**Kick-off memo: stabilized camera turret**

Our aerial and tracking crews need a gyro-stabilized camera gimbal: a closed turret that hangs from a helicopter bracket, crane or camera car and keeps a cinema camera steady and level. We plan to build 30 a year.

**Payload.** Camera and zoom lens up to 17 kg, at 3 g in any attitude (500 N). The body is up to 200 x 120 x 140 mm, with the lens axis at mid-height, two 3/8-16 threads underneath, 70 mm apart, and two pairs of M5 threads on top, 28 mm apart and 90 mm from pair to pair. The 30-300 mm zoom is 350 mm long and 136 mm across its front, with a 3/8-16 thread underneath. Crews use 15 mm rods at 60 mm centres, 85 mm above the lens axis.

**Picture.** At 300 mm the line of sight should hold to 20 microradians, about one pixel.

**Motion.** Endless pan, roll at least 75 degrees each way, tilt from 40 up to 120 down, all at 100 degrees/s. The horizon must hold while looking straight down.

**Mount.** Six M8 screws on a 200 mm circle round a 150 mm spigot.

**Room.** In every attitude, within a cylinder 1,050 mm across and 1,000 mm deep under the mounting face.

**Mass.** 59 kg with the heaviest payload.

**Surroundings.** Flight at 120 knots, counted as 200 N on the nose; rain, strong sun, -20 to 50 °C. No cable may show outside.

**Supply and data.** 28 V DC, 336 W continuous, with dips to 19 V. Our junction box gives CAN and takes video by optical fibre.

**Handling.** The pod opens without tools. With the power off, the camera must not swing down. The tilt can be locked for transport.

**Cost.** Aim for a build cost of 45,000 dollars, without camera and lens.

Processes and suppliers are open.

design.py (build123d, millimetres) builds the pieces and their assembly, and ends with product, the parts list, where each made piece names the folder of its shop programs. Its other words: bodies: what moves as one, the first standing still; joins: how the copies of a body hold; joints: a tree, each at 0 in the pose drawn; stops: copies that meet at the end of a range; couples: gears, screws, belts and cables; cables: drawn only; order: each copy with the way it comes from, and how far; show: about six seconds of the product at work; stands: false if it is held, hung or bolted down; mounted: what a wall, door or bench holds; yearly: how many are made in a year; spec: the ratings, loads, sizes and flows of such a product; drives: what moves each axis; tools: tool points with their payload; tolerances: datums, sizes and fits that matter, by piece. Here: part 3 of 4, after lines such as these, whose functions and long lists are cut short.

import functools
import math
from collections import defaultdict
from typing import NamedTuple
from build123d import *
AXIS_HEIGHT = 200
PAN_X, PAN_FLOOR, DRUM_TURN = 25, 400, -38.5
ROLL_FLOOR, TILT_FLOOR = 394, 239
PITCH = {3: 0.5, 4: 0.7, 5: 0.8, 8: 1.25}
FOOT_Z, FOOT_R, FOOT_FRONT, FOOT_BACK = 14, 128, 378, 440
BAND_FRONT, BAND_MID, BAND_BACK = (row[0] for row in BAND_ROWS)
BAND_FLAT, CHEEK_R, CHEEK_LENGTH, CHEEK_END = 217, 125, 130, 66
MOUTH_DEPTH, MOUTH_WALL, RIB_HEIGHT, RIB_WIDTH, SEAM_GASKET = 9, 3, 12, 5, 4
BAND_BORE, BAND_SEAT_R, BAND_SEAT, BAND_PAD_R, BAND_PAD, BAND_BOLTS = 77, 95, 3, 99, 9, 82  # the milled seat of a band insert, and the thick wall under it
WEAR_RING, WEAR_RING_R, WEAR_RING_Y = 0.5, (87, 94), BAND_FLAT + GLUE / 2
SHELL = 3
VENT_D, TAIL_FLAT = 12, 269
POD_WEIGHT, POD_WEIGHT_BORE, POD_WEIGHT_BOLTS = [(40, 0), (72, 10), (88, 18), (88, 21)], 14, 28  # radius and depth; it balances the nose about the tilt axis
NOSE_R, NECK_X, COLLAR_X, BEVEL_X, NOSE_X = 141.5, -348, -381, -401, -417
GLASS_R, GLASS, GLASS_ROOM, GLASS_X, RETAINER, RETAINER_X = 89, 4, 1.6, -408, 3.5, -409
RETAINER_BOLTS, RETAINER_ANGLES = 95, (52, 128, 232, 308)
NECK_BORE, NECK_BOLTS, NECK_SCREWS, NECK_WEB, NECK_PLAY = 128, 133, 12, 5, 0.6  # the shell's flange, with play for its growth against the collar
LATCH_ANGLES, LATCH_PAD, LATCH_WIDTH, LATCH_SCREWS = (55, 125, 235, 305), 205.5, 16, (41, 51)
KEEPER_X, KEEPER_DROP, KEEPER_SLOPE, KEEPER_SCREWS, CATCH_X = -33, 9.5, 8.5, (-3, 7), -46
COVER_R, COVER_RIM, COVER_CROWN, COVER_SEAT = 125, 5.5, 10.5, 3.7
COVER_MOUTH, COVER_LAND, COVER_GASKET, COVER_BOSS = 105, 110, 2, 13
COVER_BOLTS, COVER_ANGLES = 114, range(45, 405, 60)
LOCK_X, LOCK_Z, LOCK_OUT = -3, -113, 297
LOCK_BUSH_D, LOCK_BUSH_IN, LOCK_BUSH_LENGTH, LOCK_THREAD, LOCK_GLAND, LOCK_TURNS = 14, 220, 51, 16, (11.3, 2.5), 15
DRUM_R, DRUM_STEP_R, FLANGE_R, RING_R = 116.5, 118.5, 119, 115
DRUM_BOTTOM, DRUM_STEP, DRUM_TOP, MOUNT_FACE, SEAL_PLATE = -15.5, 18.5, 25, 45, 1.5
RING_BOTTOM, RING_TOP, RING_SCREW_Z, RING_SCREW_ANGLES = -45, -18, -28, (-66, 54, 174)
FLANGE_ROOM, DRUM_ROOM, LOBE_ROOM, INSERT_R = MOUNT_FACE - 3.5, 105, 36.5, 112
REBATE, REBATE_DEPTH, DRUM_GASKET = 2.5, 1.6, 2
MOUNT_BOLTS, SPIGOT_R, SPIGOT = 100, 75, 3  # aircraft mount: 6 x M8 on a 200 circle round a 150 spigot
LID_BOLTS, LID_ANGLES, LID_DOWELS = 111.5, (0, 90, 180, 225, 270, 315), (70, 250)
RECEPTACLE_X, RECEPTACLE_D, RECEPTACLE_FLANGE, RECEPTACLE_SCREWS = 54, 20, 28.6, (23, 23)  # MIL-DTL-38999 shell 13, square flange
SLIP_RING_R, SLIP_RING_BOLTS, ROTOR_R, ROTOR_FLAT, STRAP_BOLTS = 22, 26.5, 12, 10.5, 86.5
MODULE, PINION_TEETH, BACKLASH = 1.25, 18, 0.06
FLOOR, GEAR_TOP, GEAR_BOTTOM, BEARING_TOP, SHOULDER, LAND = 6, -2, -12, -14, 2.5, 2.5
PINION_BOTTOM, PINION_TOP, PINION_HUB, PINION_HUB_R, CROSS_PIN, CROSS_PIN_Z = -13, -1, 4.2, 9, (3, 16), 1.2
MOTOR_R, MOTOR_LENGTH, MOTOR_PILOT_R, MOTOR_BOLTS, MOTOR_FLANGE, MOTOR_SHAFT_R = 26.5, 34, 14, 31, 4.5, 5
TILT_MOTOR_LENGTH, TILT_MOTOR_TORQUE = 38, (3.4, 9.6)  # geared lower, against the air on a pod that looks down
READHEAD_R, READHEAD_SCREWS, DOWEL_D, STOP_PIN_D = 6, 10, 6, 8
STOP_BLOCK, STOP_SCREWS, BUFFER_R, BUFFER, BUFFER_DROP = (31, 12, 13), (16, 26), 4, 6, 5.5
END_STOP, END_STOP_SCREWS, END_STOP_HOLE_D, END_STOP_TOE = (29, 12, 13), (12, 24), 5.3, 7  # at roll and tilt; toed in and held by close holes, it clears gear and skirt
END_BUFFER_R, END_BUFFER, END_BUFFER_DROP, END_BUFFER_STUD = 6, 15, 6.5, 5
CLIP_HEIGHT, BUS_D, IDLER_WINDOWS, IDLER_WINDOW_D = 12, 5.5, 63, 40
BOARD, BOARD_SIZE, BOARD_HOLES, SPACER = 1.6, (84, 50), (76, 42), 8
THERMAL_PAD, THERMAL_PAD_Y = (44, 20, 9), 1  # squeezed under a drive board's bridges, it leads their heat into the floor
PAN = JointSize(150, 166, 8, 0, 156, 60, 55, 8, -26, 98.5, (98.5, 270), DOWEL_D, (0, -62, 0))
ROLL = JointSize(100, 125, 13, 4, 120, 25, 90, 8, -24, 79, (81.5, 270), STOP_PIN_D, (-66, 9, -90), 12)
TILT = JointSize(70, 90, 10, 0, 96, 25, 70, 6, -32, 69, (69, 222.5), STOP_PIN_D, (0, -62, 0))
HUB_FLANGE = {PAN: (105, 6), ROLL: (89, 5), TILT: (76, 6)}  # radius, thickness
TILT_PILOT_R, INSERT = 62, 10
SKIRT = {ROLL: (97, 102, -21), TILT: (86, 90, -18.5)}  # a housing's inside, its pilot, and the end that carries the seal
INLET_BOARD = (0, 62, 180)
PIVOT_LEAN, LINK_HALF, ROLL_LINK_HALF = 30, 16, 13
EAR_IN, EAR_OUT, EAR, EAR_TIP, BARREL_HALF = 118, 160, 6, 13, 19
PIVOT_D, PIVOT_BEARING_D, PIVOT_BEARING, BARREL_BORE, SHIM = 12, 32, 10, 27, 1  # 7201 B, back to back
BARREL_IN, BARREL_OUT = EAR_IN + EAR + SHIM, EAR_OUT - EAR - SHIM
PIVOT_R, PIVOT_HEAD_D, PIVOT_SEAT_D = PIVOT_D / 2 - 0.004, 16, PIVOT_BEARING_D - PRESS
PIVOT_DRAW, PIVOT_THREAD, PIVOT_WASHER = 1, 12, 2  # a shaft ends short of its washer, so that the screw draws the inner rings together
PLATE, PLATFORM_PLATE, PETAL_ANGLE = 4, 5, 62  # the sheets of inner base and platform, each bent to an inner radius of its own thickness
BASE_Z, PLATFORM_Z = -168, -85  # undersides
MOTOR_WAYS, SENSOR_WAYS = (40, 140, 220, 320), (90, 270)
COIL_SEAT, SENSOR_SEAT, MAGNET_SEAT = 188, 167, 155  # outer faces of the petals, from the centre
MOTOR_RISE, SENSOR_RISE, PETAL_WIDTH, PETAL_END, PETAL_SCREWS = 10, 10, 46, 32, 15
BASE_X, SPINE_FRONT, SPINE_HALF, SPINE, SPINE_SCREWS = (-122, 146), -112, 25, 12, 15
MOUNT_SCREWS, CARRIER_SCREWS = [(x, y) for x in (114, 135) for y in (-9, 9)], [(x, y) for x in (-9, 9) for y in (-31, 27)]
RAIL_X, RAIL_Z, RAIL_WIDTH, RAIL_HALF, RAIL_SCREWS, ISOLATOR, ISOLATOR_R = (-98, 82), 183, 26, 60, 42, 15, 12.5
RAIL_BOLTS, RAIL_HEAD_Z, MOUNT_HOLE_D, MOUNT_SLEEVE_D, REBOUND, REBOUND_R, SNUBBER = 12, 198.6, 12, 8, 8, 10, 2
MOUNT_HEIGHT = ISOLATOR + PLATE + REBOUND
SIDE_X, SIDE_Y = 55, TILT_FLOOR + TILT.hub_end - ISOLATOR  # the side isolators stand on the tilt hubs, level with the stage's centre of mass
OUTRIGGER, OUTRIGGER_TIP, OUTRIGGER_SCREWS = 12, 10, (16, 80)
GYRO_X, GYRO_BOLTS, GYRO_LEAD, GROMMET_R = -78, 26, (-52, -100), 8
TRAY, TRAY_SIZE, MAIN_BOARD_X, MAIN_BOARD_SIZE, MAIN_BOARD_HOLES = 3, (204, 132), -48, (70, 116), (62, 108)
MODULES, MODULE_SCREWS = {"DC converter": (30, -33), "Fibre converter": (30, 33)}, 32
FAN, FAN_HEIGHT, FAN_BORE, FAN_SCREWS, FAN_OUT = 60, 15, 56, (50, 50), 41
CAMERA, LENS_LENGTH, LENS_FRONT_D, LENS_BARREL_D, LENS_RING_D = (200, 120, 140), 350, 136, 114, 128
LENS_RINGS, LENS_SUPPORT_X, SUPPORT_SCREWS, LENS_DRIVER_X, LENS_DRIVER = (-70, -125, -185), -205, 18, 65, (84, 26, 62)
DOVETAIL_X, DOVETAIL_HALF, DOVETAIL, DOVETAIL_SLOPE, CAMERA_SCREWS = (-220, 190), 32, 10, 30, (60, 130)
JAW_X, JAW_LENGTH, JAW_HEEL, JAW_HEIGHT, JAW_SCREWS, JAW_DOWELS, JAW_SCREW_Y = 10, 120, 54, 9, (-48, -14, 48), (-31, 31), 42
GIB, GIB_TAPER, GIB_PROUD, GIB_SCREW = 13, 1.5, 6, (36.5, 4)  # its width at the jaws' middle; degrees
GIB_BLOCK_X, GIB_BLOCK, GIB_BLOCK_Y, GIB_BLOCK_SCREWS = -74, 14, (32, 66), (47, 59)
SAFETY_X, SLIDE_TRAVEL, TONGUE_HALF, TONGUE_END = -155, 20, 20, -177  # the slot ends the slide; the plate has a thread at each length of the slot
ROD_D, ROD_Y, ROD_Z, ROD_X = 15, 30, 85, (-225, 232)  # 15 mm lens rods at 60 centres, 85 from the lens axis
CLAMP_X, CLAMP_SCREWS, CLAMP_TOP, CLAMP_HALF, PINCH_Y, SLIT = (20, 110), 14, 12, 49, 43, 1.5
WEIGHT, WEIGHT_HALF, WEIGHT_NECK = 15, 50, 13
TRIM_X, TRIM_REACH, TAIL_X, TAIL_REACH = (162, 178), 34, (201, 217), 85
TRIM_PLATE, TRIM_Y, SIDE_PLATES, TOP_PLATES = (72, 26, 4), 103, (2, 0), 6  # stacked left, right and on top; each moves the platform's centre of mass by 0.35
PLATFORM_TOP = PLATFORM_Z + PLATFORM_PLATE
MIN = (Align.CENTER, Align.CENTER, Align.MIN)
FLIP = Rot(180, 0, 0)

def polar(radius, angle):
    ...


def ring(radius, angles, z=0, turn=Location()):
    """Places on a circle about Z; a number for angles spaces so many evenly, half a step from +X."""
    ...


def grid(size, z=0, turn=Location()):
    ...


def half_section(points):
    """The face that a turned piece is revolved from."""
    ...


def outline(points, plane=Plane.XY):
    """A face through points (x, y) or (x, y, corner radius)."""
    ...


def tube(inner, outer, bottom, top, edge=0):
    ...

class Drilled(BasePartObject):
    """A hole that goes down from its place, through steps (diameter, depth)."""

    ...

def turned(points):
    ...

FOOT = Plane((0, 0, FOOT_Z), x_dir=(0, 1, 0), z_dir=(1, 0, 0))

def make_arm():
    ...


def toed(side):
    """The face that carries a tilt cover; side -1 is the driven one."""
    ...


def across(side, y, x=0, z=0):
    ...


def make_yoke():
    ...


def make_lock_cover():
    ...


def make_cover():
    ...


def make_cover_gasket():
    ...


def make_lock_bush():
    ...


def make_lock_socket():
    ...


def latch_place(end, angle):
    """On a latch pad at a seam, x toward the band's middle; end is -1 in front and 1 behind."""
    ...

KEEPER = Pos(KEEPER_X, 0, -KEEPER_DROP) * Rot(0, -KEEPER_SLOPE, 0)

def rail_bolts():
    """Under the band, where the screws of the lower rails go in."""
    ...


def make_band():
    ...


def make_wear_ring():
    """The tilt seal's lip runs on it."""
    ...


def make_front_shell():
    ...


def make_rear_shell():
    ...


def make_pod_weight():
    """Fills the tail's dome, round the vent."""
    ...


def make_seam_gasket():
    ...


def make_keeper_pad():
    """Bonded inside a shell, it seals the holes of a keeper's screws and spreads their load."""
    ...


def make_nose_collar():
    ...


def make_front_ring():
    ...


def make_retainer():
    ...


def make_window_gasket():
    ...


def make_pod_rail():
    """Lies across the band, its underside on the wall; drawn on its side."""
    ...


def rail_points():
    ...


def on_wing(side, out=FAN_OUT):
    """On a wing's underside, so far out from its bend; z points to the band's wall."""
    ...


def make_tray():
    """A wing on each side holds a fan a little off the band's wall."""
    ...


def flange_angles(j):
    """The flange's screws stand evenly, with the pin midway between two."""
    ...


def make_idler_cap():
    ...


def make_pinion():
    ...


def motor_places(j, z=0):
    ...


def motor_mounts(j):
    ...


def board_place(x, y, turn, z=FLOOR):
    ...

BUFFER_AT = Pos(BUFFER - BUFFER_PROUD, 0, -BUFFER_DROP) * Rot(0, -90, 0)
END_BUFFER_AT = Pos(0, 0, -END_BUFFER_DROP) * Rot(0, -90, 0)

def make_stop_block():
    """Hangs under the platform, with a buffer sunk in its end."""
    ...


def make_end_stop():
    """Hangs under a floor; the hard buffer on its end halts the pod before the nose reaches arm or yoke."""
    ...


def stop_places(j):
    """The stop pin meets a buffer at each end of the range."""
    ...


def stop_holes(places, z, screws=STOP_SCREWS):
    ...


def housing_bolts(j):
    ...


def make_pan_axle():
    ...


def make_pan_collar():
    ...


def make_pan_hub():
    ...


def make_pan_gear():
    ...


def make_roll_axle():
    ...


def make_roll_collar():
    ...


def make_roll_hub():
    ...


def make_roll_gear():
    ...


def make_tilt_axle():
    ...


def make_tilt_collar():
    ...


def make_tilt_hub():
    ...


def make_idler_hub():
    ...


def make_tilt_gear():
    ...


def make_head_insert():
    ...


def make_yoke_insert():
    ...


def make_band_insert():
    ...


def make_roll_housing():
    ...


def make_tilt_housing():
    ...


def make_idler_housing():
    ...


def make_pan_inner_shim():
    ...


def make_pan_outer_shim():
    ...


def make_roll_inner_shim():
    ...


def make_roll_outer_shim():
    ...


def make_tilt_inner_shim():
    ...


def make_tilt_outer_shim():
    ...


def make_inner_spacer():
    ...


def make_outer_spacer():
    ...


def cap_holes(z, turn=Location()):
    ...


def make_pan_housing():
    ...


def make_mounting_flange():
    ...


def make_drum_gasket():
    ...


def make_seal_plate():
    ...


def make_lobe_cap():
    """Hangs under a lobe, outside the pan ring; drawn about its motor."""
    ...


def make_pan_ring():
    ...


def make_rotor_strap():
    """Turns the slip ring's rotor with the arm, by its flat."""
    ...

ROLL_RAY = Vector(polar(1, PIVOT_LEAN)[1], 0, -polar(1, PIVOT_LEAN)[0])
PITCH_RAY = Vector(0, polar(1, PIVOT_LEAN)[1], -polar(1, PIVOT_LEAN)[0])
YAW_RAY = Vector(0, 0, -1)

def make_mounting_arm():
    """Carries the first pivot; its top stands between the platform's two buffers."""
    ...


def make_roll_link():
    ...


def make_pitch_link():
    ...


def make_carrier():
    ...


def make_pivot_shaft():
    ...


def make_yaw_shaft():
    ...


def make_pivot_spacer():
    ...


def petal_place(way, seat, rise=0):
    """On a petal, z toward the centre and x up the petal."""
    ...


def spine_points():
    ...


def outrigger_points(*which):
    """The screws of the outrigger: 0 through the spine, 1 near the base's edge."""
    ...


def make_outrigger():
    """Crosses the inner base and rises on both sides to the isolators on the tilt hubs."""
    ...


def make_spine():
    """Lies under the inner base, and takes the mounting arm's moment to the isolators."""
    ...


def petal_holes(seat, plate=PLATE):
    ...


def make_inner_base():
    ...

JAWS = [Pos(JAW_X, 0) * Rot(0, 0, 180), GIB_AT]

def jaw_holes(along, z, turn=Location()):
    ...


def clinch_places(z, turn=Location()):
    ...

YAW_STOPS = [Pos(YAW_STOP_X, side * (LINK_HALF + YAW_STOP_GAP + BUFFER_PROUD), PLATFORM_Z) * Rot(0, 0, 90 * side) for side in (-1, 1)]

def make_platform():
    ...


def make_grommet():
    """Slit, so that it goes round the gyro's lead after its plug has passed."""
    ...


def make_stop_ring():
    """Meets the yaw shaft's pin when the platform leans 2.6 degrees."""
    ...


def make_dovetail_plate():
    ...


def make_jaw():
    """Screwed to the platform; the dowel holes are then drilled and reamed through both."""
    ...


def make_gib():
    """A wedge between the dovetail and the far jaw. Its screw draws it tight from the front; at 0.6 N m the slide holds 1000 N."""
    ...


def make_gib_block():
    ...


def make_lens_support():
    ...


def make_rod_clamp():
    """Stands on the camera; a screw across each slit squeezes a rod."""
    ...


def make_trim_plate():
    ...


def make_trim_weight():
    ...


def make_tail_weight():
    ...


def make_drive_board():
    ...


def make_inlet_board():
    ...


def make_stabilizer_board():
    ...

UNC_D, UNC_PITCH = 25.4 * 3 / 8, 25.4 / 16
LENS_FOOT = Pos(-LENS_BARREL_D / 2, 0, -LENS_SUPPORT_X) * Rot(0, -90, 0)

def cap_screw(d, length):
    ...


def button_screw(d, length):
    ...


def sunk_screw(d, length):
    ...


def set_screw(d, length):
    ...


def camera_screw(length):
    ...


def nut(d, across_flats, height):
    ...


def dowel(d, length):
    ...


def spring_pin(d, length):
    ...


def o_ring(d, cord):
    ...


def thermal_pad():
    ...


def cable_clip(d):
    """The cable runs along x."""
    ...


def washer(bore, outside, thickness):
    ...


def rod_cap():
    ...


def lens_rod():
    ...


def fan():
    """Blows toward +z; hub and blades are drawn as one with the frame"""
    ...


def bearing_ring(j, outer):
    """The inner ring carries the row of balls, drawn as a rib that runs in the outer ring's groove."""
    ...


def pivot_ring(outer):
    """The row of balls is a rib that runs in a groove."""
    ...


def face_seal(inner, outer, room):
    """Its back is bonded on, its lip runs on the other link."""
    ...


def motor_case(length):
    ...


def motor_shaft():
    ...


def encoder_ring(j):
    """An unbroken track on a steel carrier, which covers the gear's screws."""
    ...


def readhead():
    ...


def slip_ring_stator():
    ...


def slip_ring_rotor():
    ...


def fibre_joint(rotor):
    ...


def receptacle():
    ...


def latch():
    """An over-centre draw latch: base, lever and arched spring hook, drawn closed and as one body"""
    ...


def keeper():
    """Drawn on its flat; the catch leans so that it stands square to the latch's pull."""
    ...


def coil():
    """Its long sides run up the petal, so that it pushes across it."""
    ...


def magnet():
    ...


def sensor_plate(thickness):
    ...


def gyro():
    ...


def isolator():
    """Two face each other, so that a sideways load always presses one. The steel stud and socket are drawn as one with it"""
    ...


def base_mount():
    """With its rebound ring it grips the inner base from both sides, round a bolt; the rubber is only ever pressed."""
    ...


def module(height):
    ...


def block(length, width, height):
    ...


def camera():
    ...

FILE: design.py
def lens():
    r, gear_r, front = LENS_BARREL_D / 2, LENS_RING_D / 2, LENS_FRONT_D / 2
    rings = [point for x in LENS_RINGS for point in ((r, -x - 5), (gear_r, -x - 5), (gear_r, -x + 5), (r, -x + 5))]
    with BuildPart() as barrel:
        revolve(half_section([(0, -10), (26.98, -10), (26.98, 0), (44, 0), (44, 30), (r, 45), *rings, (r, 240), (front, 270), (front, LENS_LENGTH, 1),
                              (front - 5, LENS_LENGTH), (front - 7, LENS_LENGTH - 14), (35, LENS_LENGTH - 7), (0, LENS_LENGTH - 4)]), Axis.Z)
        with Locations(LENS_FOOT):
            Drilled((UNC_D, 9))
    return barrel.part


def lens_driver():
    """Clamps on both rods."""
    with BuildPart() as case:
        with BuildSketch():
            RectangleRounded(*LENS_DRIVER[:2], 3)
            with Locations((-ROD_Y, 0), (ROD_Y, 0)):
                Circle(ROD_D / 2, mode=Mode.SUBTRACT)
        extrude(amount=LENS_DRIVER[2] / 2, both=True)
    return case.part


LENS_GEAR = polar(LENS_RING_D / 2 + 20, 31)


def lens_motor():
    """Clamps on one rod; its module 0.8 gear rolls on a ring of the lens."""
    with BuildPart() as motor:
        with Locations(LENS_GEAR):
            Cylinder(20, 6)
            with Locations((0, 0, 3)):
                Cylinder(15, 45, align=MIN)
        with BuildSketch(Plane.XY.offset(10)):
            add(outline([(ROD_Y - 12, ROD_Z - 12, 6), (LENS_GEAR[0] - 6, LENS_GEAR[1]), (LENS_GEAR[0] + 14, LENS_GEAR[1]), (ROD_Y + 18, ROD_Z + 12, 6), (ROD_Y - 12, ROD_Z + 12, 6)]))
            with Locations((ROD_Y, ROD_Z)):
                Circle(ROD_D / 2, mode=Mode.SUBTRACT)
        extrude(amount=14)
    return motor.part


# ---------------------------------------------------------------- Where each copy goes, in the order of assembly

PLACES, BODIES, JOINS = defaultdict(list), defaultdict(list, base=[]), []
UP, DOWN = (0, 0, 1), (0, 0, -1)
CENTRE = Pos(0, 0, AXIS_HEIGHT)
PAN_AT = CENTRE * Pos(PAN_X, 0, PAN_FLOOR) * Rot(0, 0, DRUM_TURN)
ROLL_AT = CENTRE * Plane.YZ.offset(ROLL_FLOOR).location
TILT_AT, IDLE_AT = (CENTRE * across(side, TILT_FLOOR).location for side in (-1, 1))
NOSE_AT = CENTRE * Plane.YZ.location
TRAY_AT = CENTRE * Pos(0, 0, RAIL_Z - TRAY) * FLIP
MAIN_BOARD_AT = TRAY_AT * Pos(MAIN_BOARD_X, 0, 0)
SLIDE_AT = CENTRE * Pos(0, 0, PLATFORM_TOP)


def point(place, at=(0, 0, 0)):
    return [round(v, 3) + 0 for v in (place * Pos(*at)).position]


def direction(place, way=UP):
    return [round(v, 5) + 0 for v in (place * Pos(*way)).position - place.position]


def put(name, body, *places, way=UP, travel=30, join=None, then=None):
    """Enters copies on a body and gives their steps; way is where they come from, in the piece's own axes, and then a second move."""
    steps = defaultdict(list)
    for place in places:
        PLACES[name].append(place)
        BODIES[body].append(last(name))
        steps[tuple(direction(place, way))].append(last(name))
        JOINS.extend([last(name), *pair] for pair in ([join] if isinstance(join, tuple) else join or []))
    return [{"put": copies, **({"path": [[travel * v for v in way], then]} if then else {"from": list(way), "travel": travel})} for way, copies in steps.items()]


def last(name):
    return f"{name}-{len(PLACES[name])}"


def together(first, second):
    """The two parts of a bought unit go in as one."""
    return [{**first[0], "put": first[0]["put"] + second[0]["put"]}]


def group(name, steps, way=None, travel=60, path=None):
    return [{"group": name, "steps": steps}, {"put": ["@" + name], **({"path": path} if path else {"from": way, "travel": travel})}]


def at(frame, places):
    return [frame * place for place in places]


def cartridge(j, name, frame, fixed, moving, hub_name=None):
    """Hub, bearings, axle, and the collar on its shim."""
    steps = put(hub_name or f"{name} hub", moving, frame)
    for top in (BEARING_TOP - j.width - j.gap, BEARING_TOP):
        place = frame * Pos(0, 0, top)
        steps += together(put(f"{name} bearing outer", moving, place, travel=50), put(f"{name} bearing inner", fixed, place))
        if j.gap and top < BEARING_TOP:
            steps += put("Outer spacer", moving, frame, travel=40) + put("Inner spacer", fixed, frame, travel=40)
    steps += put(f"{name} axle", fixed, frame, way=DOWN, travel=60) + put(f"{name} inner shim", fixed, frame * Pos(0, 0, BEARING_TOP))
    return steps + put(f"{name} collar", fixed, frame)


def gear_steps(j, name, frame, body):
    steps = put(f"{name} outer shim", body, frame * Pos(0, 0, BEARING_TOP)) + put(f"{name} gear", body, frame)
    steps += put("Gear screw", body, *at(frame, ring(j.gear_bolts, 6, GEAR_TOP - 4.2)))
    return steps + put(f"{name} encoder ring", body, frame, join=(f"{name} gear-1", "glue"))

def motor_steps(j, name, frame, body):
    """Each motor gets its pinion, turned into mesh, and goes in from the cover's side."""
    steps, motor = [], "Tilt motor" if j is TILT else "Motor"
    for k, (angle, place, mount) in enumerate(zip(j.motor_angles, at(frame, motor_places(j)), at(frame, motor_mounts(j))), 1):
        rotor, shaft = f"{name} pinion {k}", place * Rot(0, 0, (180 + 180 / PINION_TEETH + angle * j.teeth / PINION_TEETH) % 360)
        unit = together(put(motor, body, mount), put(f"{motor} shaft", rotor, shaft * Pos(0, 0, FLOOR)))
        unit += put("Pinion", rotor, shaft, way=DOWN)
        unit += put("Cross pin", rotor, shaft * Pos(0, 0, CROSS_PIN_Z) * Rot(0, 90, 0), travel=20, join=(last("Pinion"), "press"))
        steps += group(f"{name} motor {k}", unit, direction(frame), 70) + put("Motor screw", body, *at(mount, ring(MOTOR_BOLTS, (0, 180), MOTOR_FLANGE)))
    return steps


def stop_steps(block, body, places, screw_name, plate):
    steps, (buffer, seat, screws) = [], {"Stop block": ("Buffer", BUFFER_AT, STOP_SCREWS), "End stop": ("End buffer", END_BUFFER_AT, END_STOP_SCREWS)}[block]
    for place in places:
        unit = put(block, body, place) + put(buffer, body, place * seat, travel=12)
        steps += group(last(block).lower(), unit, direction(place, DOWN), 30)
    return steps + put(screw_name, body, *stop_holes(places, plate, screws))


# Clips take the pull off the cables where these twist through an axle.
CLIPS = {"roll bus": ("arm", "Roll housing-1", ROLL_AT * Pos(-43, -58, ROLL.floor)),
         "roll fibre": ("arm", "Roll housing-1", ROLL_AT * Pos(2, 57, ROLL.floor) * Rot(0, 0, -90)),
         "tilt bus": ("yoke", "Tilt housing-1", TILT_AT * Pos(68, -38, FLOOR) * Rot(0, 0, 90)),
         "tilt fibre": ("yoke", "Idler housing-1", IDLE_AT * Pos(0, 55, FLOOR) * Rot(0, 0, -90)),
         **{f"pod {kind}": ("pod", "Band-1", CENTRE * Plane((0, side * (BAND_FLAT - BAND_PAD), 90), x_dir=UP, z_dir=(0, -side, 0)).location) for kind, side in (("bus", -1), ("fibre", 1))}}


def clip_steps(*names, then=None):
    steps = []
    for name in names:
        body, on, place = CLIPS[name]
        steps += put(f"{name.split()[1].title()} clip", body, place, travel=70, join=(on, "glue"), then=then)
    return steps


def board_steps(name, body, place, holes=BOARD_HOLES):
    return (put("Board spacer", body, *at(place, grid(holes)), travel=15) + put(name, body, place * Pos(0, 0, SPACER), travel=60)
            + put("Board screw", body, *at(place, grid(holes, SPACER + BOARD))))


def floor_steps(j, name, frame, body, driven=True):
    steps = put("Roll axle screw" if j is ROLL else "Axle screw", body, *at(frame, ring(j.axle_bolts, j.screws, j.floor)))
    if driven:
        steps += motor_steps(j, name, frame, body) + put("Readhead", body, frame * Pos(j.track, 0, FLOOR))
        steps += put("Small screw", body, *(frame * Pos(j.track, y, FLOOR + 3) for y in (-READHEAD_SCREWS, READHEAD_SCREWS)))
        board = frame * board_place(*j.board, j.floor)
        steps += put("Thermal pad", body, board * Pos(0, THERMAL_PAD_Y), travel=60, join=(f"{name.title()} housing-1", "glue")) + board_steps("Drive board", body, board)
    return steps


def cover_steps(name, body, place):
    unit = put(name, body, place) + put("Cover gasket", body, place * Pos(0, 0, COVER_GASKET) * FLIP, join=(last(name), "glue"))
    return group(last(name).lower(), unit, direction(place)) + put("Cover screw", body, *at(place, ring(COVER_BOLTS, COVER_ANGLES, COVER_SEAT)))


def hub_screws(j, frame, body):
    z, turn = (j.hub_end, FLIP) if j is TILT else (j.seat + HUB_FLANGE[j][1], Location())
    return put({PAN: "Head screw", ROLL: "Yoke screw", TILT: "Hub screw"}[j], body, *at(frame, ring(j.bolts, flange_angles(j), z, turn)), travel=45)


def pin_step(j, name, frame, body, bottom, hub_name):
    return put(name, body, *at(frame, ring(j.pin[0], j.pin[1:], bottom)), travel=40, join=(last(hub_name), "press"))


def pan_steps():
    steps = put("Arm", "arm", CENTRE) + put("Head insert", "arm", PAN_AT, join=("Arm-1", "glue"))
    unit = cartridge(PAN, "Pan", PAN_AT, "base", "arm") + pin_step(PAN, "Dowel", PAN_AT, "arm", PAN.seat - 6, "Pan hub")
    strap = PAN_AT * Pos(0, 0, PAN.hub_end - SEAL_PLATE)
    unit += put("Rotor strap", "arm", strap, way=DOWN) + put("Small screw", "arm", *at(strap, ring(STRAP_BOLTS, (0, 180), 0, FLIP)))
    steps += group("pan cartridge", unit, UP) + hub_screws(PAN, PAN_AT, "arm") + gear_steps(PAN, "Pan", PAN_AT, "arm")
    steps += put("Pan ring", "arm", PAN_AT, travel=50) + put("Ring screw", "arm", *at(PAN_AT, ring(RING_R, RING_SCREW_ANGLES, RING_SCREW_Z, Rot(0, 90, 0))))
    steps += put("Pan seal", "arm", PAN_AT * Pos(0, 0, DRUM_BOTTOM - 5), join=("Head insert-1", "glue"))
    drum = put("Pan housing", "base", PAN_AT) + put("Dowel", "base", *at(PAN_AT, ring(LID_BOLTS, LID_DOWELS, DRUM_TOP - 6)), join=("Pan housing-1", "press"))
    under = PAN_AT * Pos(0, 0, DRUM_BOTTOM - SEAL_PLATE)
    drum += put("Seal plate", "base", under, way=DOWN, join=("Pan housing-1", "glue"))
    drum += put("Lobe cap", "base", *at(under, motor_places(PAN)), way=DOWN)
    drum += put("Cap screw", "base", *(under * motor * hole for motor in motor_places(PAN) for hole in cap_holes(-11, FLIP)), travel=45)
    steps += group("pan drum", drum, UP) + floor_steps(PAN, "pan", PAN_AT, "base")
    top = PAN_AT * Pos(0, 0, FLOOR)
    steps += together(put("Slip ring stator", "base", top, travel=70), put("Slip ring rotor", "arm", top))
    steps += put("Small screw", "base", *at(top, ring(SLIP_RING_BOLTS, 3, 3)))
    steps += together(put("Fibre joint stator", "base", top, travel=70, join=("Slip ring stator-1", "glue")), put("Fibre joint rotor", "arm", top, join=("Slip ring rotor-1", "glue")))
    steps += board_steps("Inlet board", "base", PAN_AT * board_place(*INLET_BOARD))
    seats = at(PAN_AT, ring(RECEPTACLE_X, (0, 180), MOUNT_FACE + SPIGOT))
    lid = put("Mounting flange", "base", PAN_AT) + put("Receptacle", "base", *seats)
    lid += put("Small screw", "base", *(seat * hole for seat in seats for hole in grid(RECEPTACLE_SCREWS, 3)))
    steps += put("Drum gasket", "base", PAN_AT * Pos(0, 0, DRUM_TOP - REBATE_DEPTH)) + group("flange", lid, UP)  # its two leads are plugged in before it is lowered
    return steps + put("Flange screw", "base", *at(PAN_AT, ring(LID_BOLTS, LID_ANGLES, MOUNT_FACE - 8)))


def on_lock(y):
    return CENTRE * across(-1, y, LOCK_X, LOCK_Z).location


def roll_steps():
    steps = put("Roll housing", "arm", ROLL_AT, way=DOWN) + put("Foot screw", "arm", *at(ROLL_AT, housing_bolts(ROLL)))
    steps += stop_steps("End stop", "arm", at(ROLL_AT, stop_places(ROLL)), "Roll stop screw", ROLL.floor)
    steps += put("Roll seal", "arm", ROLL_AT * Pos(0, 0, SKIRT[ROLL][2]) * FLIP, join=("Roll housing-1", "glue"))
    yoke = put("Yoke", "yoke", CENTRE) + put("Yoke insert", "yoke", ROLL_AT, join=("Yoke-1", "glue"))
    drive = put("Tilt housing", "yoke", TILT_AT) + stop_steps("End stop", "yoke", at(TILT_AT, stop_places(TILT)), "Stop screw", FLOOR)
    yoke += group("tilt housing", drive, [0, -1, 0], 90) + put("Idler housing", "yoke", IDLE_AT, travel=90)
    for frame, name in ((TILT_AT, "Tilt housing-1"), (IDLE_AT, "Idler housing-1")):
        yoke += put("Housing screw", "yoke", *at(frame, housing_bolts(TILT)), travel=70)
        yoke += put("Tilt seal", "yoke", frame * Pos(0, 0, SKIRT[TILT][2]) * FLIP, join=(name, "glue"))
    bush = on_lock(LOCK_BUSH_IN + LOCK_BUSH_LENGTH) * FLIP
    yoke += put("Lock bush", "yoke", bush, way=DOWN, travel=60, join=("Yoke-1", "glue"))
    yoke += put("Friction ring", "yoke", bush * Pos(0, 0, LOCK_GLAND[1] - 1) * FLIP, join=("Lock bush-1", "press"))
    unit = cartridge(ROLL, "Roll", ROLL_AT, "arm", "yoke") + pin_step(ROLL, "Roll stop pin", ROLL_AT, "yoke", -32, "Roll hub")
    yoke += group("roll cartridge", unit, [1, 0, 0]) + hub_screws(ROLL, ROLL_AT, "yoke") + gear_steps(ROLL, "Roll", ROLL_AT, "yoke")
    steps += group("yoke", yoke, [-1, 0, 0], 120) + floor_steps(ROLL, "roll", ROLL_AT, "arm") + clip_steps("roll bus", "roll fibre")
    return steps + cover_steps("Cover", "arm", CENTRE * FOOT.offset(FOOT_BACK).location)


def shell_steps(end, name, extras):
    """The gasket on the band, then a shell with its keepers and the latches over it."""
    pads, seam = [CENTRE * latch_place(end, angle) for angle in LATCH_ANGLES], BAND_FRONT if end < 0 else BAND_BACK
    gasket = CENTRE * Plane((seam - end * MOUTH_DEPTH, 0, 0), x_dir=(0, 1, 0), z_dir=(end, 0, 0)).location
    steps = put("Seam gasket", "pod", gasket, join=("Band-1", "glue"))
    unit = put(name, "pod", CENTRE) + put("Keeper pad", "pod", *(pad * KEEPER * Pos(0, 0, -SHELL) for pad in pads), way=DOWN, travel=15, join=(f"{name}-1", "glue"))
    unit += put("Keeper", "pod", *(pad * KEEPER for pad in pads))
    unit += put("Keeper screw", "pod", *(pad * KEEPER * Pos(x, 0, 1.5) for pad in pads for x in KEEPER_SCREWS))
    steps += group(name.lower(), unit + extras(), [end, 0, 0], 320)
    for pad in pads:
        steps += put("Latch", "pod", pad)
        steps += put("Latch screw", "pod", *(pad * Pos(x, 0, 1.5) for x in LATCH_SCREWS))
    return steps


def tail_steps():
    tip = NOSE_AT * Pos(0, 0, TAIL_FLAT)
    steps = put("Vent", "pod", tip) + put("Vent nut", "pod", tip * Pos(0, 0, -SHELL) * FLIP) + put("Pod weight", "pod", tip * Pos(0, 0, -SHELL), way=DOWN, travel=60)
    return steps + put("Tail washer", "pod", *at(tip, ring(POD_WEIGHT_BOLTS, 4))) + put("Tail screw", "pod", *at(tip, ring(POD_WEIGHT_BOLTS, 4, 1)))


def nose_steps():
    neck = at(NOSE_AT, ring(NECK_BOLTS, NECK_SCREWS, NECK_X + SHELL))
    steps = put("Nose collar", "pod", NOSE_AT, way=DOWN) + put("Neck washer", "pod", *neck) + put("Neck screw", "pod", *(place * Pos(0, 0, 0.5) for place in neck))
    steps += put("Front ring", "pod", NOSE_AT, way=DOWN, join=("Nose collar-1", "glue"))
    steps += put("Window gasket", "pod", NOSE_AT * Pos(0, 0, GLASS_X + GLASS - 0.1), way=DOWN)
    steps += put("Glazing tape", "pod", NOSE_AT * Pos(0, 0, GLASS_X), way=DOWN, join=("Front ring-1", "glue")) + put("Window", "pod", NOSE_AT * Pos(0, 0, GLASS_X), way=DOWN)
    face = NOSE_AT * Pos(0, 0, RETAINER_X) * FLIP
    steps += put("Window gasket", "pod", NOSE_AT * Pos(0, 0, RETAINER_X - 0.1), way=DOWN) + put("Retainer", "pod", face)
    return steps + put("Retainer screw", "pod", *at(face, ring(RETAINER_BOLTS, RETAINER_ANGLES, RETAINER)))


def pod_steps():
    pod = put("Band", "pod", CENTRE) + put("Band insert", "pod", TILT_AT, IDLE_AT)
    for k, (frame, side) in enumerate(((TILT_AT, -1), (IDLE_AT, 1)), 1):
        pod += put("Insert screw", "pod", *at(frame, ring(BAND_BOLTS, 8, TILT.seat + INSERT)))
        pod += put("Wear ring", "pod", CENTRE * across(side, WEAR_RING_Y).location, join=(f"Band insert-{k}", "glue"))
    pod += put("Lock socket", "pod", on_lock(BAND_FLAT), join=("Band-1", "glue")) + clip_steps("pod bus", "pod fibre", then=[-250, 0, 0])
    for up in (1, -1):
        rails = (CENTRE * Plane((x, 0, -up * RAIL_Z), x_dir=(0, up, 0), z_dir=(1, 0, 0)).location for x in RAIL_X)
        pod += put("Pod rail", "pod", *rails, way=(0, 1, 0), join=("Band-1", "glue"))
    pod += put("Rail screw", "pod", *at(CENTRE, rail_bolts()))
    tray = put("Tray", "pod", TRAY_AT * FLIP) + board_steps("Stabilizer board", "pod", MAIN_BOARD_AT, MAIN_BOARD_HOLES)
    for name, (x, y) in MODULES.items():
        tray += put(name, "pod", TRAY_AT * Pos(x, -y, 0)) + put("Module screw", "pod", *(TRAY_AT * Pos(x + dx, -y, 2) for dx in (-MODULE_SCREWS, MODULE_SCREWS)))
    for fan_at in (TRAY_AT * FLIP * on_wing(side) for side in (-1, 1)):
        tray += put("Fan", "pod", fan_at, way=DOWN) + put("Fan screw", "pod", *at(fan_at, grid(FAN_SCREWS, TRAY)))
    tray += put("Desiccant", "pod", TRAY_AT * Pos(81, 0, 0), join=("Tray-1", "glue"))
    pod += group("tray", tray, path=[[0, 0, -30], [-260, 0, 0]]) + put("Tray screw", "pod", *(TRAY_AT * Pos(x, y, 0) for x, y in rail_points()))
    steps = group("pod", pod + shell_steps(1, "Rear shell", tail_steps), [-1, 0, 0], 450)
    for frame, side in ((TILT_AT, -1), (IDLE_AT, 1)):
        unit = cartridge(TILT, "Tilt", frame, "yoke", "pod", "Tilt hub" if side < 0 else "Idler hub")
        if side < 0:
            unit += gear_steps(TILT, "Tilt", frame, "pod") + pin_step(TILT, "Tilt stop pin", frame, "pod", TILT.hub_end, "Tilt hub")
        else:
            unit += put("Idler cap", "pod", frame) + put("Gear screw", "pod", *at(frame, ring(TILT.gear_bolts, 6, GEAR_TOP - 4.2)))
            unit += pin_step(TILT, "Idler pin", frame, "pod", TILT.hub_end, "Idler hub")
        steps += group(f"tilt cartridge {side}", unit, path=[[0, -110 * side, 0], [-250, 0, 0]]) + hub_screws(TILT, frame, "pod")
        steps += put("Isolator", "pod", frame * Pos(0, SIDE_X, TILT.hub_end) * FLIP)
        steps += floor_steps(TILT, "tilt", frame, "yoke", side < 0) + clip_steps("tilt bus" if side < 0 else "tilt fibre")
        steps += cover_steps("Lock cover" if side < 0 else "Cover", "yoke", CENTRE * toed(side).location)
    return steps + put("Lock screw", "lock screw", on_lock(LOCK_OUT), travel=75)


def in_plane(first, second):
    """Where a link lies: x along its first ray, the second ray in its plane."""
    return CENTRE * Plane((0, 0, 0), x_dir=first, z_dir=first.cross(second)).location


def bearing_steps(link, link_body, fork_body, ray):
    """Both bearings round their spacer; a drop of adhesive holds the shim until the shaft is in."""
    steps = []
    for along, turn in ((BARREL_IN, FLIP), (BARREL_OUT, Location())):
        place = ray * Pos(0, 0, along) * turn
        steps += together(put("Pivot bearing outer", link_body, place, travel=12, join=(link, "press")), put("Pivot bearing inner", fork_body, place))
        if along == BARREL_IN:
            steps += put("Shim", fork_body, place, travel=12, join=(last("Pivot bearing inner"), "glue")) + put("Pivot spacer", fork_body, ray)
    return steps


def pivot_steps(shaft, body, ray):
    """The screw draws head, inner rings, spacer and shim against the inner ear; the set screw then takes the head's play. The ray's x points out of the clevis."""
    ear = ray * Pos(0, 0, EAR_IN) * FLIP
    steps = put(shaft, body, ray, travel=60) + put("Pivot washer", body, ear, travel=40) + put("Pivot screw", body, ear * Pos(0, 0, PIVOT_WASHER), travel=50)
    return steps + put("Pivot set screw", body, ray * Pos(PIVOT_HEAD_D / 2 + 5, 0, EAR_OUT - EAR / 2) * Rot(0, 90, 0), travel=9)


def mount_steps():
    """The mounts go into the inner base from below, their rebound rings on from above."""
    steps = []
    for foot_at in (CENTRE * Pos(x, y, -RAIL_Z) for x, y in rail_points()):
        steps += together(put("Base mount", "pod", foot_at, way=DOWN, join=("Inner base-1", "press")), put("Mount sleeve", "pod", foot_at))
        top = foot_at * Pos(0, 0, MOUNT_HEIGHT)
        steps += together(put("Rebound ring", "pod", top), put("Snubbing washer", "pod", top))
    return steps


def plate_steps(place, count, screw_name):
    steps = [step for k in range(count) for step in put("Trim plate", "platform", place * Pos(0, 0, k * TRIM_PLATE[2]))]
    return steps + put(screw_name, "platform", *(place * Pos(x, 0, count * TRIM_PLATE[2]) for x in (-CLAMP_SCREWS, CLAMP_SCREWS)), travel=70)


def inner_steps():
    arm_at, roll_at, pitch_at = CENTRE * Plane.XZ.location, in_plane(ROLL_RAY, PITCH_RAY), in_plane(PITCH_RAY, YAW_RAY)
    carrier_at, along = in_plane(YAW_RAY, Vector(0, 1, 0)), Rot(0, 90, 0) * Rot(0, 0, 90)
    rays = [arm_at * Rot(0, 0, PIVOT_LEAN - 90) * along * Rot(0, 0, 180), roll_at * Rot(0, 0, ROLL_RAY.get_angle(PITCH_RAY)) * along, carrier_at * along]
    first = put("Roll link", "roll link", roll_at) + bearing_steps("Roll link-1", "roll link", "pod", rays[0])
    second = put("Pitch link", "pitch link", pitch_at) + bearing_steps("Pitch link-1", "pitch link", "roll link", rays[1]) + bearing_steps("Pitch link-1", "pitch link", "platform", rays[2])
    second += put("Carrier", "platform", carrier_at, way=(0, -1, 0), travel=60) + pivot_steps("Yaw shaft", "platform", rays[2])
    links = first + put("Mounting arm", "pod", arm_at, way=(*polar(1, PIVOT_LEAN), 0), travel=60) + pivot_steps("Pivot shaft", "pod", rays[0])
    links += group("pitch link", second, direction(rays[1], (1, 0, 0)), 70) + pivot_steps("Pivot shaft", "roll link", rays[1])
    base = CENTRE * Pos(0, 0, BASE_Z)
    stage = put("Inner base", "pod", CENTRE) + put("Spine", "pod", base, way=DOWN) + put("Spine screw", "pod", *(base * Pos(x, y, PLATE) for x, y in spine_points()))
    stage += put("Stop ring", "pod", base, join=("Inner base-1", "glue")) + put("Outrigger", "pod", CENTRE * Plane.YZ.offset(SIDE_X).location, way=(0, 1, 0))
    stage += put("Outrigger screw", "pod", *(base * Pos(x, y, 0) * FLIP for x, y in outrigger_points(1))) + group("links", links, UP)
    stage += put("Mount screw", "pod", *(base * Pos(x, y, 5 - SPINE) * FLIP for x, y in MOUNT_SCREWS + outrigger_points(0)))
    stage += mount_steps()
    stage += put("Coil", "pod", *(CENTRE * petal_place(way, COIL_SEAT - PLATE, MOTOR_RISE) for way in MOTOR_WAYS))
    stage += put("Coil screw", "pod", *(CENTRE * hole * Pos(0, 0, -PLATE) * FLIP for hole in petal_holes(COIL_SEAT)))
    stage += put("Sensor stator", "pod", *(CENTRE * petal_place(way, SENSOR_SEAT - PLATE, SENSOR_RISE) for way in SENSOR_WAYS), join=("Inner base-1", "glue"))
    top = put("Platform", "platform", CENTRE) + put("Clinch nut", "platform", *at(CENTRE, clinch_places(PLATFORM_Z, FLIP)), join=("Platform-1", "press"))
    top += put("Magnet", "platform", *(CENTRE * petal_place(way, MAGNET_SEAT, MOTOR_RISE) for way in MOTOR_WAYS), way=DOWN)
    top += put("Magnet screw", "platform", *at(CENTRE, petal_holes(MAGNET_SEAT, PLATFORM_PLATE)))
    top += put("Sensor rotor", "platform", *(CENTRE * petal_place(way, MAGNET_SEAT, SENSOR_RISE) * FLIP for way in SENSOR_WAYS), join=("Platform-1", "glue"))
    top += stop_steps("Stop block", "platform", at(CENTRE, YAW_STOPS), "Yaw stop screw", PLATFORM_PLATE)
    top += put("Grommet", "platform", CENTRE * Pos(*GYRO_LEAD, PLATFORM_Z), join=("Platform-1", "snap"))
    top += put("Gyro", "platform", CENTRE * Pos(GYRO_X, 0, PLATFORM_Z), way=DOWN)
    top += put("Gyro screw", "platform", *at(CENTRE * Pos(GYRO_X, 0, 0), ring(GYRO_BOLTS, 4, PLATFORM_TOP)))
    stage += group("platform", top, UP, 120) + put("Carrier screw", "platform", *(CENTRE * Pos(x, y, PLATFORM_TOP) for x, y in CARRIER_SCREWS))
    stage += put("Jaw", "platform", *at(SLIDE_AT, JAWS)) + put("Jaw screw", "platform", *at(SLIDE_AT, jaw_holes(JAW_SCREWS, JAW_HEIGHT - 5)))
    for k, jaw in enumerate(at(SLIDE_AT, JAWS), 1):
        stage += put("Dowel", "platform", *(jaw * Pos(x, JAW_SCREW_Y, -PLATFORM_PLATE) for x in JAW_DOWELS), join=(f"Jaw-{k}", "press"))
    stage += put("Gib", "platform", SLIDE_AT, way=(0, -1, 0), travel=8, then=[0, 0, 30]) + put("Gib block", "platform", SLIDE_AT * Pos(GIB_BLOCK_X, 0))
    stage += put("Jaw screw", "platform", *(SLIDE_AT * Pos(GIB_BLOCK_X, y, JAW_HEIGHT - 5) for y in GIB_BLOCK_SCREWS))
    for y, count in zip((-TRIM_Y, TRIM_Y), SIDE_PLATES):
        stage += plate_steps(SLIDE_AT * Pos(0, y), count, "Trim screw") if count else []
    steps = group("inner stage", stage, path=[[0, 0, 8], [-340, 0, 0]])
    steps += put("Base bolt", "pod", *(CENTRE * Pos(x, y, MOUNT_HEIGHT + SNUBBER - RAIL_Z) for x, y in rail_points()), travel=130, then=[-300, 0, 0])
    return steps + put("Isolator screw", "pod", *(CENTRE * across(side, SIDE_Y - OUTRIGGER_TIP, SIDE_X).location * FLIP for side in (-1, 1)))


def payload_steps():
    on_rods = lambda x: CENTRE * Plane.YZ.offset(x).location * Pos(0, ROD_Z)
    upright = lambda y, z: [on_rods(x) * Pos(side * y, z, 0) * Rot(-90, 0, 0) for x in CLAMP_X for side in (-1, 1)]
    unit = put("Dovetail plate", "platform", SLIDE_AT) + put("Lens support", "platform", NOSE_AT * Pos(0, 0, LENS_SUPPORT_X), way=(0, 1, 0))
    unit += put("Support screw", "platform", *(SLIDE_AT * Pos(LENS_SUPPORT_X, y, 0) * FLIP for y in (-SUPPORT_SCREWS, SUPPORT_SCREWS)))
    unit += group("camera", put("Camera", "platform", CENTRE) + put("Lens", "platform", CENTRE * Rot(0, -90, 0)), UP)
    unit += put("Camera screw", "platform", *(SLIDE_AT * Pos(x, 0, 5) * FLIP for x in CAMERA_SCREWS))
    unit += put("Lens screw", "platform", SLIDE_AT * Pos(LENS_SUPPORT_X, 0, 5) * FLIP, travel=40)
    rods = put("Lens rod", "platform", *(on_rods(ROD_X[0]) * Pos(y, 0, 0) for y in (-ROD_Y, ROD_Y)))
    for name, x in (("Rod clamp", CLAMP_X[0]), ("Lens driver", LENS_DRIVER_X), ("Rod clamp", CLAMP_X[1])):
        rods += put(name, "platform", on_rods(x), travel=ROD_X[1] - x + 40, join=[(f"Lens rod-{k}", "clamp") for k in (1, 2)])
    rods += put("Pinch screw", "platform", *upright(PINCH_Y, CLAMP_TOP))
    for k, x in enumerate(LENS_RINGS):
        place = NOSE_AT * Pos(0, 0, x) * Rot(0, 180 * (k % 2), 0)
        rods += put("Lens motor", "platform", place, way=UP if k % 2 else DOWN, travel=x - ROD_X[0] + 60, join=(f"Lens rod-{2 - k % 2}", "clamp"))
    unit += group("rods", rods, UP, 90) + put("Clamp screw", "platform", *upright(CLAMP_SCREWS, CLAMP_TOP - 5)[:2], travel=50)
    unit += plate_steps(CENTRE * Pos(CLAMP_X[1], 0, ROD_Z + CLAMP_TOP) * Rot(0, 0, 90), TOP_PLATES, "Stack screw")
    for x in TRIM_X + TAIL_X:
        place = on_rods(x) * Rot(0, 0, 180 * (x in TAIL_X))
        unit += put("Tail weight" if x in TAIL_X else "Trim weight", "platform", place, travel=ROD_X[1] - x + 10)
        unit += put("Weight set screw", "platform", place * Pos(ROD_Y + ROD_D / 2 + 10, 0, WEIGHT / 2) * Rot(0, 90, 0))
    unit += put("Rod cap", "platform", *(on_rods(ROD_X[1]) * Pos(y, 0, 0) for y in (-ROD_Y, ROD_Y)))
    steps = group("payload", unit, [-1, 0, 0], 420) + put("Safety screw", "platform", CENTRE * Pos(SAFETY_X, 0, PLATFORM_Z) * FLIP)
    return steps + put("Gib screw", "platform", SLIDE_AT * Pos(GIB_BLOCK_X - GIB_BLOCK / 2, *GIB_SCREW) * Rot(0, -90, 0), travel=45)


ORDER = pan_steps() + roll_steps() + pod_steps() + inner_steps() + payload_steps() + shell_steps(-1, "Front shell", nose_steps)


def copies(name, piece):
    return [place * piece for place in PLACES[name]]


if __name__ == "__main__":
    assembly = Compound(children=[
        *copies("Arm", make_arm()),  # Arm
        *copies("Yoke", make_yoke()),  # Yoke
        *copies("Band", make_band()),  # Band
        *copies("Front shell", make_front_shell()),  # Front shell
        *copies("Rear shell", make_rear_shell()),  # Rear shell
        *copies("Mounting flange", make_mounting_flange()),  # Mounting flange
        *copies("Pan housing", make_pan_housing()),  # Pan housing
        *copies("Lobe cap", make_lobe_cap()),  # Lobe cap
        *copies("Cover", make_cover()),  # Cover
        *copies("Lock cover", make_lock_cover()),  # Lock cover
        *copies("Nose collar", make_nose_collar()),  # Nose collar
        *copies("Front ring", make_front_ring()),  # Front ring
        *copies("Head insert", make_head_insert()),  # Head insert
        *copies("Yoke insert", make_yoke_insert()),  # Yoke insert
        *copies("Band insert", make_band_insert()),  # Band insert
        *copies("Roll housing", make_roll_housing()),  # Roll housing
        *copies("Tilt housing", make_tilt_housing()),  # Tilt housing
        *copies("Idler housing", make_idler_housing()),  # Idler housing
        *copies("Pod rail", make_pod_rail()),  # Pod rail
        *copies("Dovetail plate", make_dovetail_plate()),  # Dovetail plate
        *copies("Jaw", make_jaw()),  # Jaw
        *copies("Gib block", make_gib_block()),  # Gib block
        *copies("Lens support", make_lens_support()),  # Lens support
        *copies("Rod clamp", make_rod_clamp()),  # Rod clamp
        *copies("Keeper pad", make_keeper_pad()),  # Keeper pad
        *copies("Retainer", make_retainer()),  # Retainer
        *copies("Pan ring", make_pan_ring()),  # Pan ring
        *copies("Seal plate", make_seal_plate()),  # Seal plate
        *copies("Pan axle", make_pan_axle()),  # Pan axle
        *copies("Pan collar", make_pan_collar()),  # Pan collar
        *copies("Pan hub", make_pan_hub()),  # Pan hub
        *copies("Roll axle", make_roll_axle()),  # Roll axle
        *copies("Roll collar", make_roll_collar()),  # Roll collar
        *copies("Roll hub", make_roll_hub()),  # Roll hub
        *copies("Tilt axle", make_tilt_axle()),  # Tilt axle
        *copies("Tilt collar", make_tilt_collar()),  # Tilt collar
        *copies("Tilt hub", make_tilt_hub()),  # Tilt hub
        *copies("Idler hub", make_idler_hub()),  # Idler hub
        *copies("Inner spacer", make_inner_spacer()),  # Inner spacer
        *copies("Outer spacer", make_outer_spacer()),  # Outer spacer
        *copies("Idler cap", make_idler_cap()),  # Idler cap
        *copies("Mounting arm", make_mounting_arm()),  # Mounting arm
        *copies("Roll link", make_roll_link()),  # Roll link
        *copies("Pitch link", make_pitch_link()),  # Pitch link
        *copies("Carrier", make_carrier()),  # Carrier
        *copies("Spine", make_spine()),  # Spine
        *copies("Outrigger", make_outrigger()),  # Outrigger
        *copies("Stop block", make_stop_block()),  # Stop block
        *copies("End stop", make_end_stop()),  # End stop
        *copies("Pan gear", make_pan_gear()),  # Pan gear
        *copies("Roll gear", make_roll_gear()),  # Roll gear
        *copies("Tilt gear", make_tilt_gear()),  # Tilt gear
        *copies("Pinion", make_pinion()),  # Pinion
        *copies("Rotor strap", make_rotor_strap()),  # Rotor strap
        *copies("Tray", make_tray()),  # Tray
        *copies("Inner base", make_inner_base()),  # Inner base
        *copies("Platform", make_platform()),  # Platform

        *copies("Lock bush", make_lock_bush()),  # Lock bush
        *copies("Lock socket", make_lock_socket()),  # Lock socket
        *copies("Pivot shaft", make_pivot_shaft()),  # Pivot shaft
        *copies("Yaw shaft", make_yaw_shaft()),  # Yaw shaft
        *copies("Pivot spacer", make_pivot_spacer()),  # Pivot spacer
        *copies("Wear ring", make_wear_ring()),  # Wear ring
        *copies("Pan inner shim", make_pan_inner_shim()),  # Pan inner shim
        *copies("Pan outer shim", make_pan_outer_shim()),  # Pan outer shim
        *copies("Roll inner shim", make_roll_inner_shim()),  # Roll inner shim
        *copies("Roll outer shim", make_roll_outer_shim()),  # Roll outer shim
        *copies("Tilt inner shim", make_tilt_inner_shim()),  # Tilt inner shim
        *copies("Tilt outer shim", make_tilt_outer_shim()),  # Tilt outer shim
        *copies("Trim weight", make_trim_weight()),  # Trim weight
        *copies("Tail weight", make_tail_weight()),  # Tail weight
        *copies("Gib", make_gib()),  # Gib
        *copies("Trim plate", make_trim_plate()),  # Trim plate
        *copies("Pod weight", make_pod_weight()),  # Pod weight
        *copies("Cover gasket", make_cover_gasket()),  # Cover gasket
        *copies("Seam gasket", make_seam_gasket()),  # Seam gasket
        *copies("Drum gasket", make_drum_gasket()),  # Drum gasket
        *copies("Window gasket", make_window_gasket()),  # Window gasket
        *copies("Stop ring", make_stop_ring()),  # Stop ring
        *copies("Drive board", make_drive_board()),  # Drive board
        *copies("Inlet board", make_inlet_board()),  # Inlet board
        *copies("Stabilizer board", make_stabilizer_board()),  # Stabilizer board
        *copies("Motor", motor_case(MOTOR_LENGTH)),  # Motor
        *copies("Motor shaft", motor_shaft()),  # Motor shaft
        *copies("Tilt motor", motor_case(TILT_MOTOR_LENGTH)),  # Tilt motor
        *copies("Tilt motor shaft", motor_shaft()),  # Tilt motor shaft
        *copies("Pan bearing outer", bearing_ring(PAN, True)),  # Pan bearing outer
        *copies("Pan bearing inner", bearing_ring(PAN, False)),  # Pan bearing inner
        *copies("Roll bearing outer", bearing_ring(ROLL, True)),  # Roll bearing outer
        *copies("Roll bearing inner", bearing_ring(ROLL, False)),  # Roll bearing inner
        *copies("Tilt bearing outer", bearing_ring(TILT, True)),  # Tilt bearing outer
        *copies("Tilt bearing inner", bearing_ring(TILT, False)),  # Tilt bearing inner
        *copies("Pan encoder ring", encoder_ring(PAN)),  # Pan encoder ring
        *copies("Roll encoder ring", encoder_ring(ROLL)),  # Roll encoder ring
        *copies("Tilt encoder ring", encoder_ring(TILT)),  # Tilt encoder ring
        *copies("Pivot bearing outer", pivot_ring(True)),  # Pivot bearing outer
        *copies("Pivot bearing inner", pivot_ring(False)),  # Pivot bearing inner
        *copies("Shim", washer(PIVOT_D + 0.1, 18, SHIM)),  # Shim
        *copies("Pivot washer", washer(5.3, 15, PIVOT_WASHER)),  # Pivot washer
        *copies("Roll stop pin", dowel(STOP_PIN_D, 30)),  # Roll stop pin
        *copies("Tilt stop pin", dowel(STOP_PIN_D, 35)),  # Tilt stop pin
        *copies("Cross pin", spring_pin(*CROSS_PIN)),  # Cross pin
        *copies("Friction ring", o_ring(8, 2)),  # Friction ring
        *copies("Grommet", make_grommet()),  # Grommet
        *copies("Bus clip", cable_clip(BUS_D)),  # Bus clip
        *copies("Fibre clip", cable_clip(1.2)),  # Fibre clip
        *copies("Readhead", readhead()),  # Readhead
        *copies("Pan seal", face_seal(INSERT_R - 5, INSERT_R - 0.5, 5 - SEAL_PLATE)),  # Pan seal
        *copies("Roll seal", face_seal(SKIRT[ROLL][0] + 0.5, SKIRT[ROLL][1] - 0.5, SKIRT[ROLL][2] - ROLL.seat)),  # Roll seal
        *copies("Tilt seal", face_seal(SKIRT[TILT][0], SKIRT[TILT][1], TILT_FLOOR + SKIRT[TILT][2] - WEAR_RING_Y - WEAR_RING)),  # Tilt seal
        *copies("Buffer", turned([(0, -5), (1.5, -5), (1.5, 0), (BUFFER_R, 0), (BUFFER_R, BUFFER, 0.5), (0, BUFFER)])),  # Buffer
        *copies("End buffer", turned([(0, -END_BUFFER_STUD), (2, -END_BUFFER_STUD), (2, 0), (END_BUFFER_R, 0), (END_BUFFER_R, END_BUFFER, 0.5), (0, END_BUFFER)])),  # End buffer
        *copies("Board spacer", turned(tube(1.6, 3, 0, SPACER))),  # Board spacer
        *copies("Thermal pad", thermal_pad()),  # Thermal pad
        *copies("Slip ring stator", slip_ring_stator()),  # Slip ring stator
        *copies("Slip ring rotor", slip_ring_rotor()),  # Slip ring rotor
        *copies("Fibre joint stator", fibre_joint(False)),  # Fibre joint stator
        *copies("Fibre joint rotor", fibre_joint(True)),  # Fibre joint rotor
        *copies("Receptacle", receptacle()),  # Receptacle
        *copies("Latch", latch()),  # Latch
        *copies("Keeper", keeper()),  # Keeper
        *copies("Window", turned(tube(0, GLASS_R, 0, GLASS, 0.3))),  # Window
        *copies("Glazing tape", turned(tube(GLASS_R + GLASS_ROOM - 2, GLASS_R + GLASS_ROOM, 0, GLASS))),  # Glazing tape
        *copies("Vent", turned([(2, -10), (VENT_D / 2, -10), (VENT_D / 2, 0), (8.5, 0), (8.5, 5, 1), (0, 5), (0, 3), (2, 3)])),  # Vent
        *copies("Desiccant", block(22, 70, 14)),  # Desiccant
        *copies("DC converter", module(15)),  # DC converter
        *copies("Fibre converter", module(20)),  # Fibre converter
        *copies("Isolator", isolator()),  # Isolator
        *copies("Base mount", base_mount()),  # Base mount
        *copies("Mount sleeve", washer(5.3, MOUNT_SLEEVE_D, MOUNT_HEIGHT)),  # Mount sleeve
        *copies("Rebound ring", turned(tube(MOUNT_SLEEVE_D / 2, REBOUND_R, -REBOUND - 1, 0))),  # Rebound ring
        *copies("Snubbing washer", washer(5.3, 2 * REBOUND_R, SNUBBER)),  # Snubbing washer
        *copies("Fan", fan()),  # Fan
        *copies("Coil", coil()),  # Coil
        *copies("Magnet", magnet()),  # Magnet
        *copies("Sensor stator", sensor_plate(2.4)),  # Sensor stator
        *copies("Sensor rotor", sensor_plate(2)),  # Sensor rotor
        *copies("Gyro", gyro()),  # Gyro
        *copies("Camera", camera()),  # Camera
        *copies("Lens", lens()),  # Lens
        *copies("Camera screw", camera_screw(13)),  # Camera screw
        *copies("Lens screw", camera_screw(25)),  # Lens screw
        *copies("Lens rod", lens_rod()),  # Lens rod
        *copies("Rod cap", rod_cap()),  # Rod cap
        *copies("Lens motor", lens_motor()),  # Lens motor
        *copies("Lens driver", lens_driver()),  # Lens driver
        *copies("Axle screw", cap_screw(5, 14)),  # Axle screw
        *copies("Hub screw", cap_screw(5, 16)),  # Hub screw
        *copies("Roll axle screw", cap_screw(5, 20)),  # Roll axle screw
        *copies("Yoke screw", cap_screw(5, 20)),  # Yoke screw
        *copies("Housing screw", cap_screw(5, 20)),  # Housing screw
        *copies("Foot screw", sunk_screw(5, 14)),  # Foot screw
        *copies("Insert screw", sunk_screw(4, 10)),  # Insert screw
        *copies("Rail screw", sunk_screw(5, 14)),  # Rail screw
        *copies("Flange screw", cap_screw(5, 20)),  # Flange screw
        *copies("Gear screw", cap_screw(4, 12)),  # Gear screw
        *copies("Cap screw", cap_screw(4, 20)),  # Cap screw
        *copies("Head screw", cap_screw(5, 35)),  # Head screw
        *copies("Mount screw", cap_screw(5, 20)),  # Mount screw
        *copies("Motor screw", cap_screw(4, 10)),  # Motor screw
        *copies("Stop screw", cap_screw(5, 14)),  # Stop screw
        *copies("Roll stop screw", cap_screw(5, 20)),  # Roll stop screw
        *copies("Spine screw", button_screw(5, 12)),  # Spine screw
        *copies("Outrigger screw", button_screw(5, 12)),  # Outrigger screw
        *copies("Pivot screw", button_screw(5, 12)),  # Pivot screw
        *copies("Base bolt", cap_screw(5, 35)),  # Base bolt
        *copies("Module screw", button_screw(3, 5)),  # Module screw
        *copies("Jaw screw", cap_screw(5, 12)),  # Jaw screw
        *copies("Safety screw", cap_screw(5, 12)),  # Safety screw
        *copies("Trim screw", cap_screw(5, 20)),  # Trim screw
        *copies("Stack screw", cap_screw(5, 60)),  # Stack screw
        *copies("Clamp screw", cap_screw(5, 30)),  # Clamp screw
        *copies("Pinch screw", cap_screw(4, 25)),  # Pinch screw
        *copies("Lock screw", cap_screw(8, 70)),  # Lock screw
        *copies("Board screw", button_screw(3, 14)),  # Board screw
        *copies("Small screw", button_screw(3, 8)),  # Small screw
        *copies("Ring screw", sunk_screw(3, 8)),  # Ring screw
        *copies("Latch screw", button_screw(3, 6)),  # Latch screw
        *copies("Keeper screw", button_screw(3, 8)),  # Keeper screw
        *copies("Cover screw", button_screw(4, 10)),  # Cover screw
        *copies("Coil screw", button_screw(4, 8)),  # Coil screw
        *copies("Magnet screw", button_screw(4, 10)),  # Magnet screw
        *copies("Tray screw", button_screw(5, 8)),  # Tray screw
        *copies("Fan screw", button_screw(4, 12)),  # Fan screw
        *copies("Neck screw", button_screw(3, 8)),  # Neck screw
        *copies("Tail screw", button_screw(5, 14)),  # Tail screw
        *copies("Isolator screw", cap_screw(5, 16)),  # Isolator screw
        *copies("Yaw stop screw", sunk_screw(4, 10)),  # Yaw stop screw
        *copies("Retainer screw", sunk_screw(3, 8)),  # Retainer screw
        *copies("Gyro screw", sunk_screw(4, 10)),  # Gyro screw
        *copies("Support screw", sunk_screw(4, 16)),  # Support screw
        *copies("Carrier screw", sunk_screw(5, 12)),  # Carrier screw
        *copies("Pivot set screw", set_screw(3, 5)),  # Pivot set screw
        *copies("Weight set screw", set_screw(5, 10)),  # Weight set screw
        *copies("Gib screw", cap_screw(4, 35)),  # Gib screw
        *copies("Neck washer", washer(3.2, 7, 0.5)),  # Neck washer
        *copies("Tail washer", washer(5.3, 10, 1)),  # Tail washer
        *copies("Vent nut", nut(VENT_D, 18, 6)),  # Vent nut
        *copies("Dowel", dowel(DOWEL_D, 12)),  # Dowel
        *copies("Idler pin", dowel(STOP_PIN_D, 16)),  # Idler pin
        *copies("Clinch nut", turned([(2.5, -0.9), (3.2, -0.9), (3.2, 0), (4.35, 0), (4.35, 2), (2.5, 2)])),  # Clinch nut
    ])

# ---------------------------------------------------------------- The product

GEARMOTOR = "flat brushless servo motor 53 x 34 with Hall sensors and 10:1 gearhead, two-bolt flange, cross-drilled 10 mm shaft, 24 V 2.5 A, 2 N m, 210 rpm"
TILT_GEARMOTOR = "flat brushless servo motor 53 x 38 with Hall sensors and 18:1 gearhead, two-bolt flange, cross-drilled 10 mm shaft, 24 V 2.5 A, 3.4 N m, 116 rpm"
BASE_MOUNT, REBOUND_RING = "centre-bonded vibration mount 25 x 15, 60 Shore A, with steel sleeve", "rebound ring 20 x 9 for the mount, bonded to its snubbing washer"
PIVOT_BALLS = "sealed angular-contact ball bearing 7201 B 12 x 32 x 10"
SLIP_RING = "through-bore slip ring, 5 x 15 A and 4 x 2 A"


def unit(name, material, finish, grams, **more):
    return {"bought": name, "material": material, "finish": finish, "grams": grams, **more}


def bearing_name(j):
    return f"thin-section angular-contact ball bearing {j.bore} x {j.outer} x {j.width}"


def male(d, pitch, length):
    return [{"male": True, "d": d, "pitch": pitch, "from": [0, 0, 0], "to": [0, 0, -length]}]


def female(d, depth, places, pitch=None):
    return [{"male": False, "d": d, "pitch": pitch or PITCH[d], "from": point(p), "to": point(p, (0, 0, -depth))} for p in places]


CAMERA_THREADS = (female(UNC_D, 10, [Pos(x, 0, -CAMERA[2] / 2) * FLIP for x in CAMERA_SCREWS], UNC_PITCH)
                  + female(5, 12, [Pos(x, y, CAMERA[2] / 2) for x in CLAMP_X for y in (-CLAMP_SCREWS, CLAMP_SCREWS)]))
MADE = {
    "Arm": ("aluminium A356", "#202124 paint"),
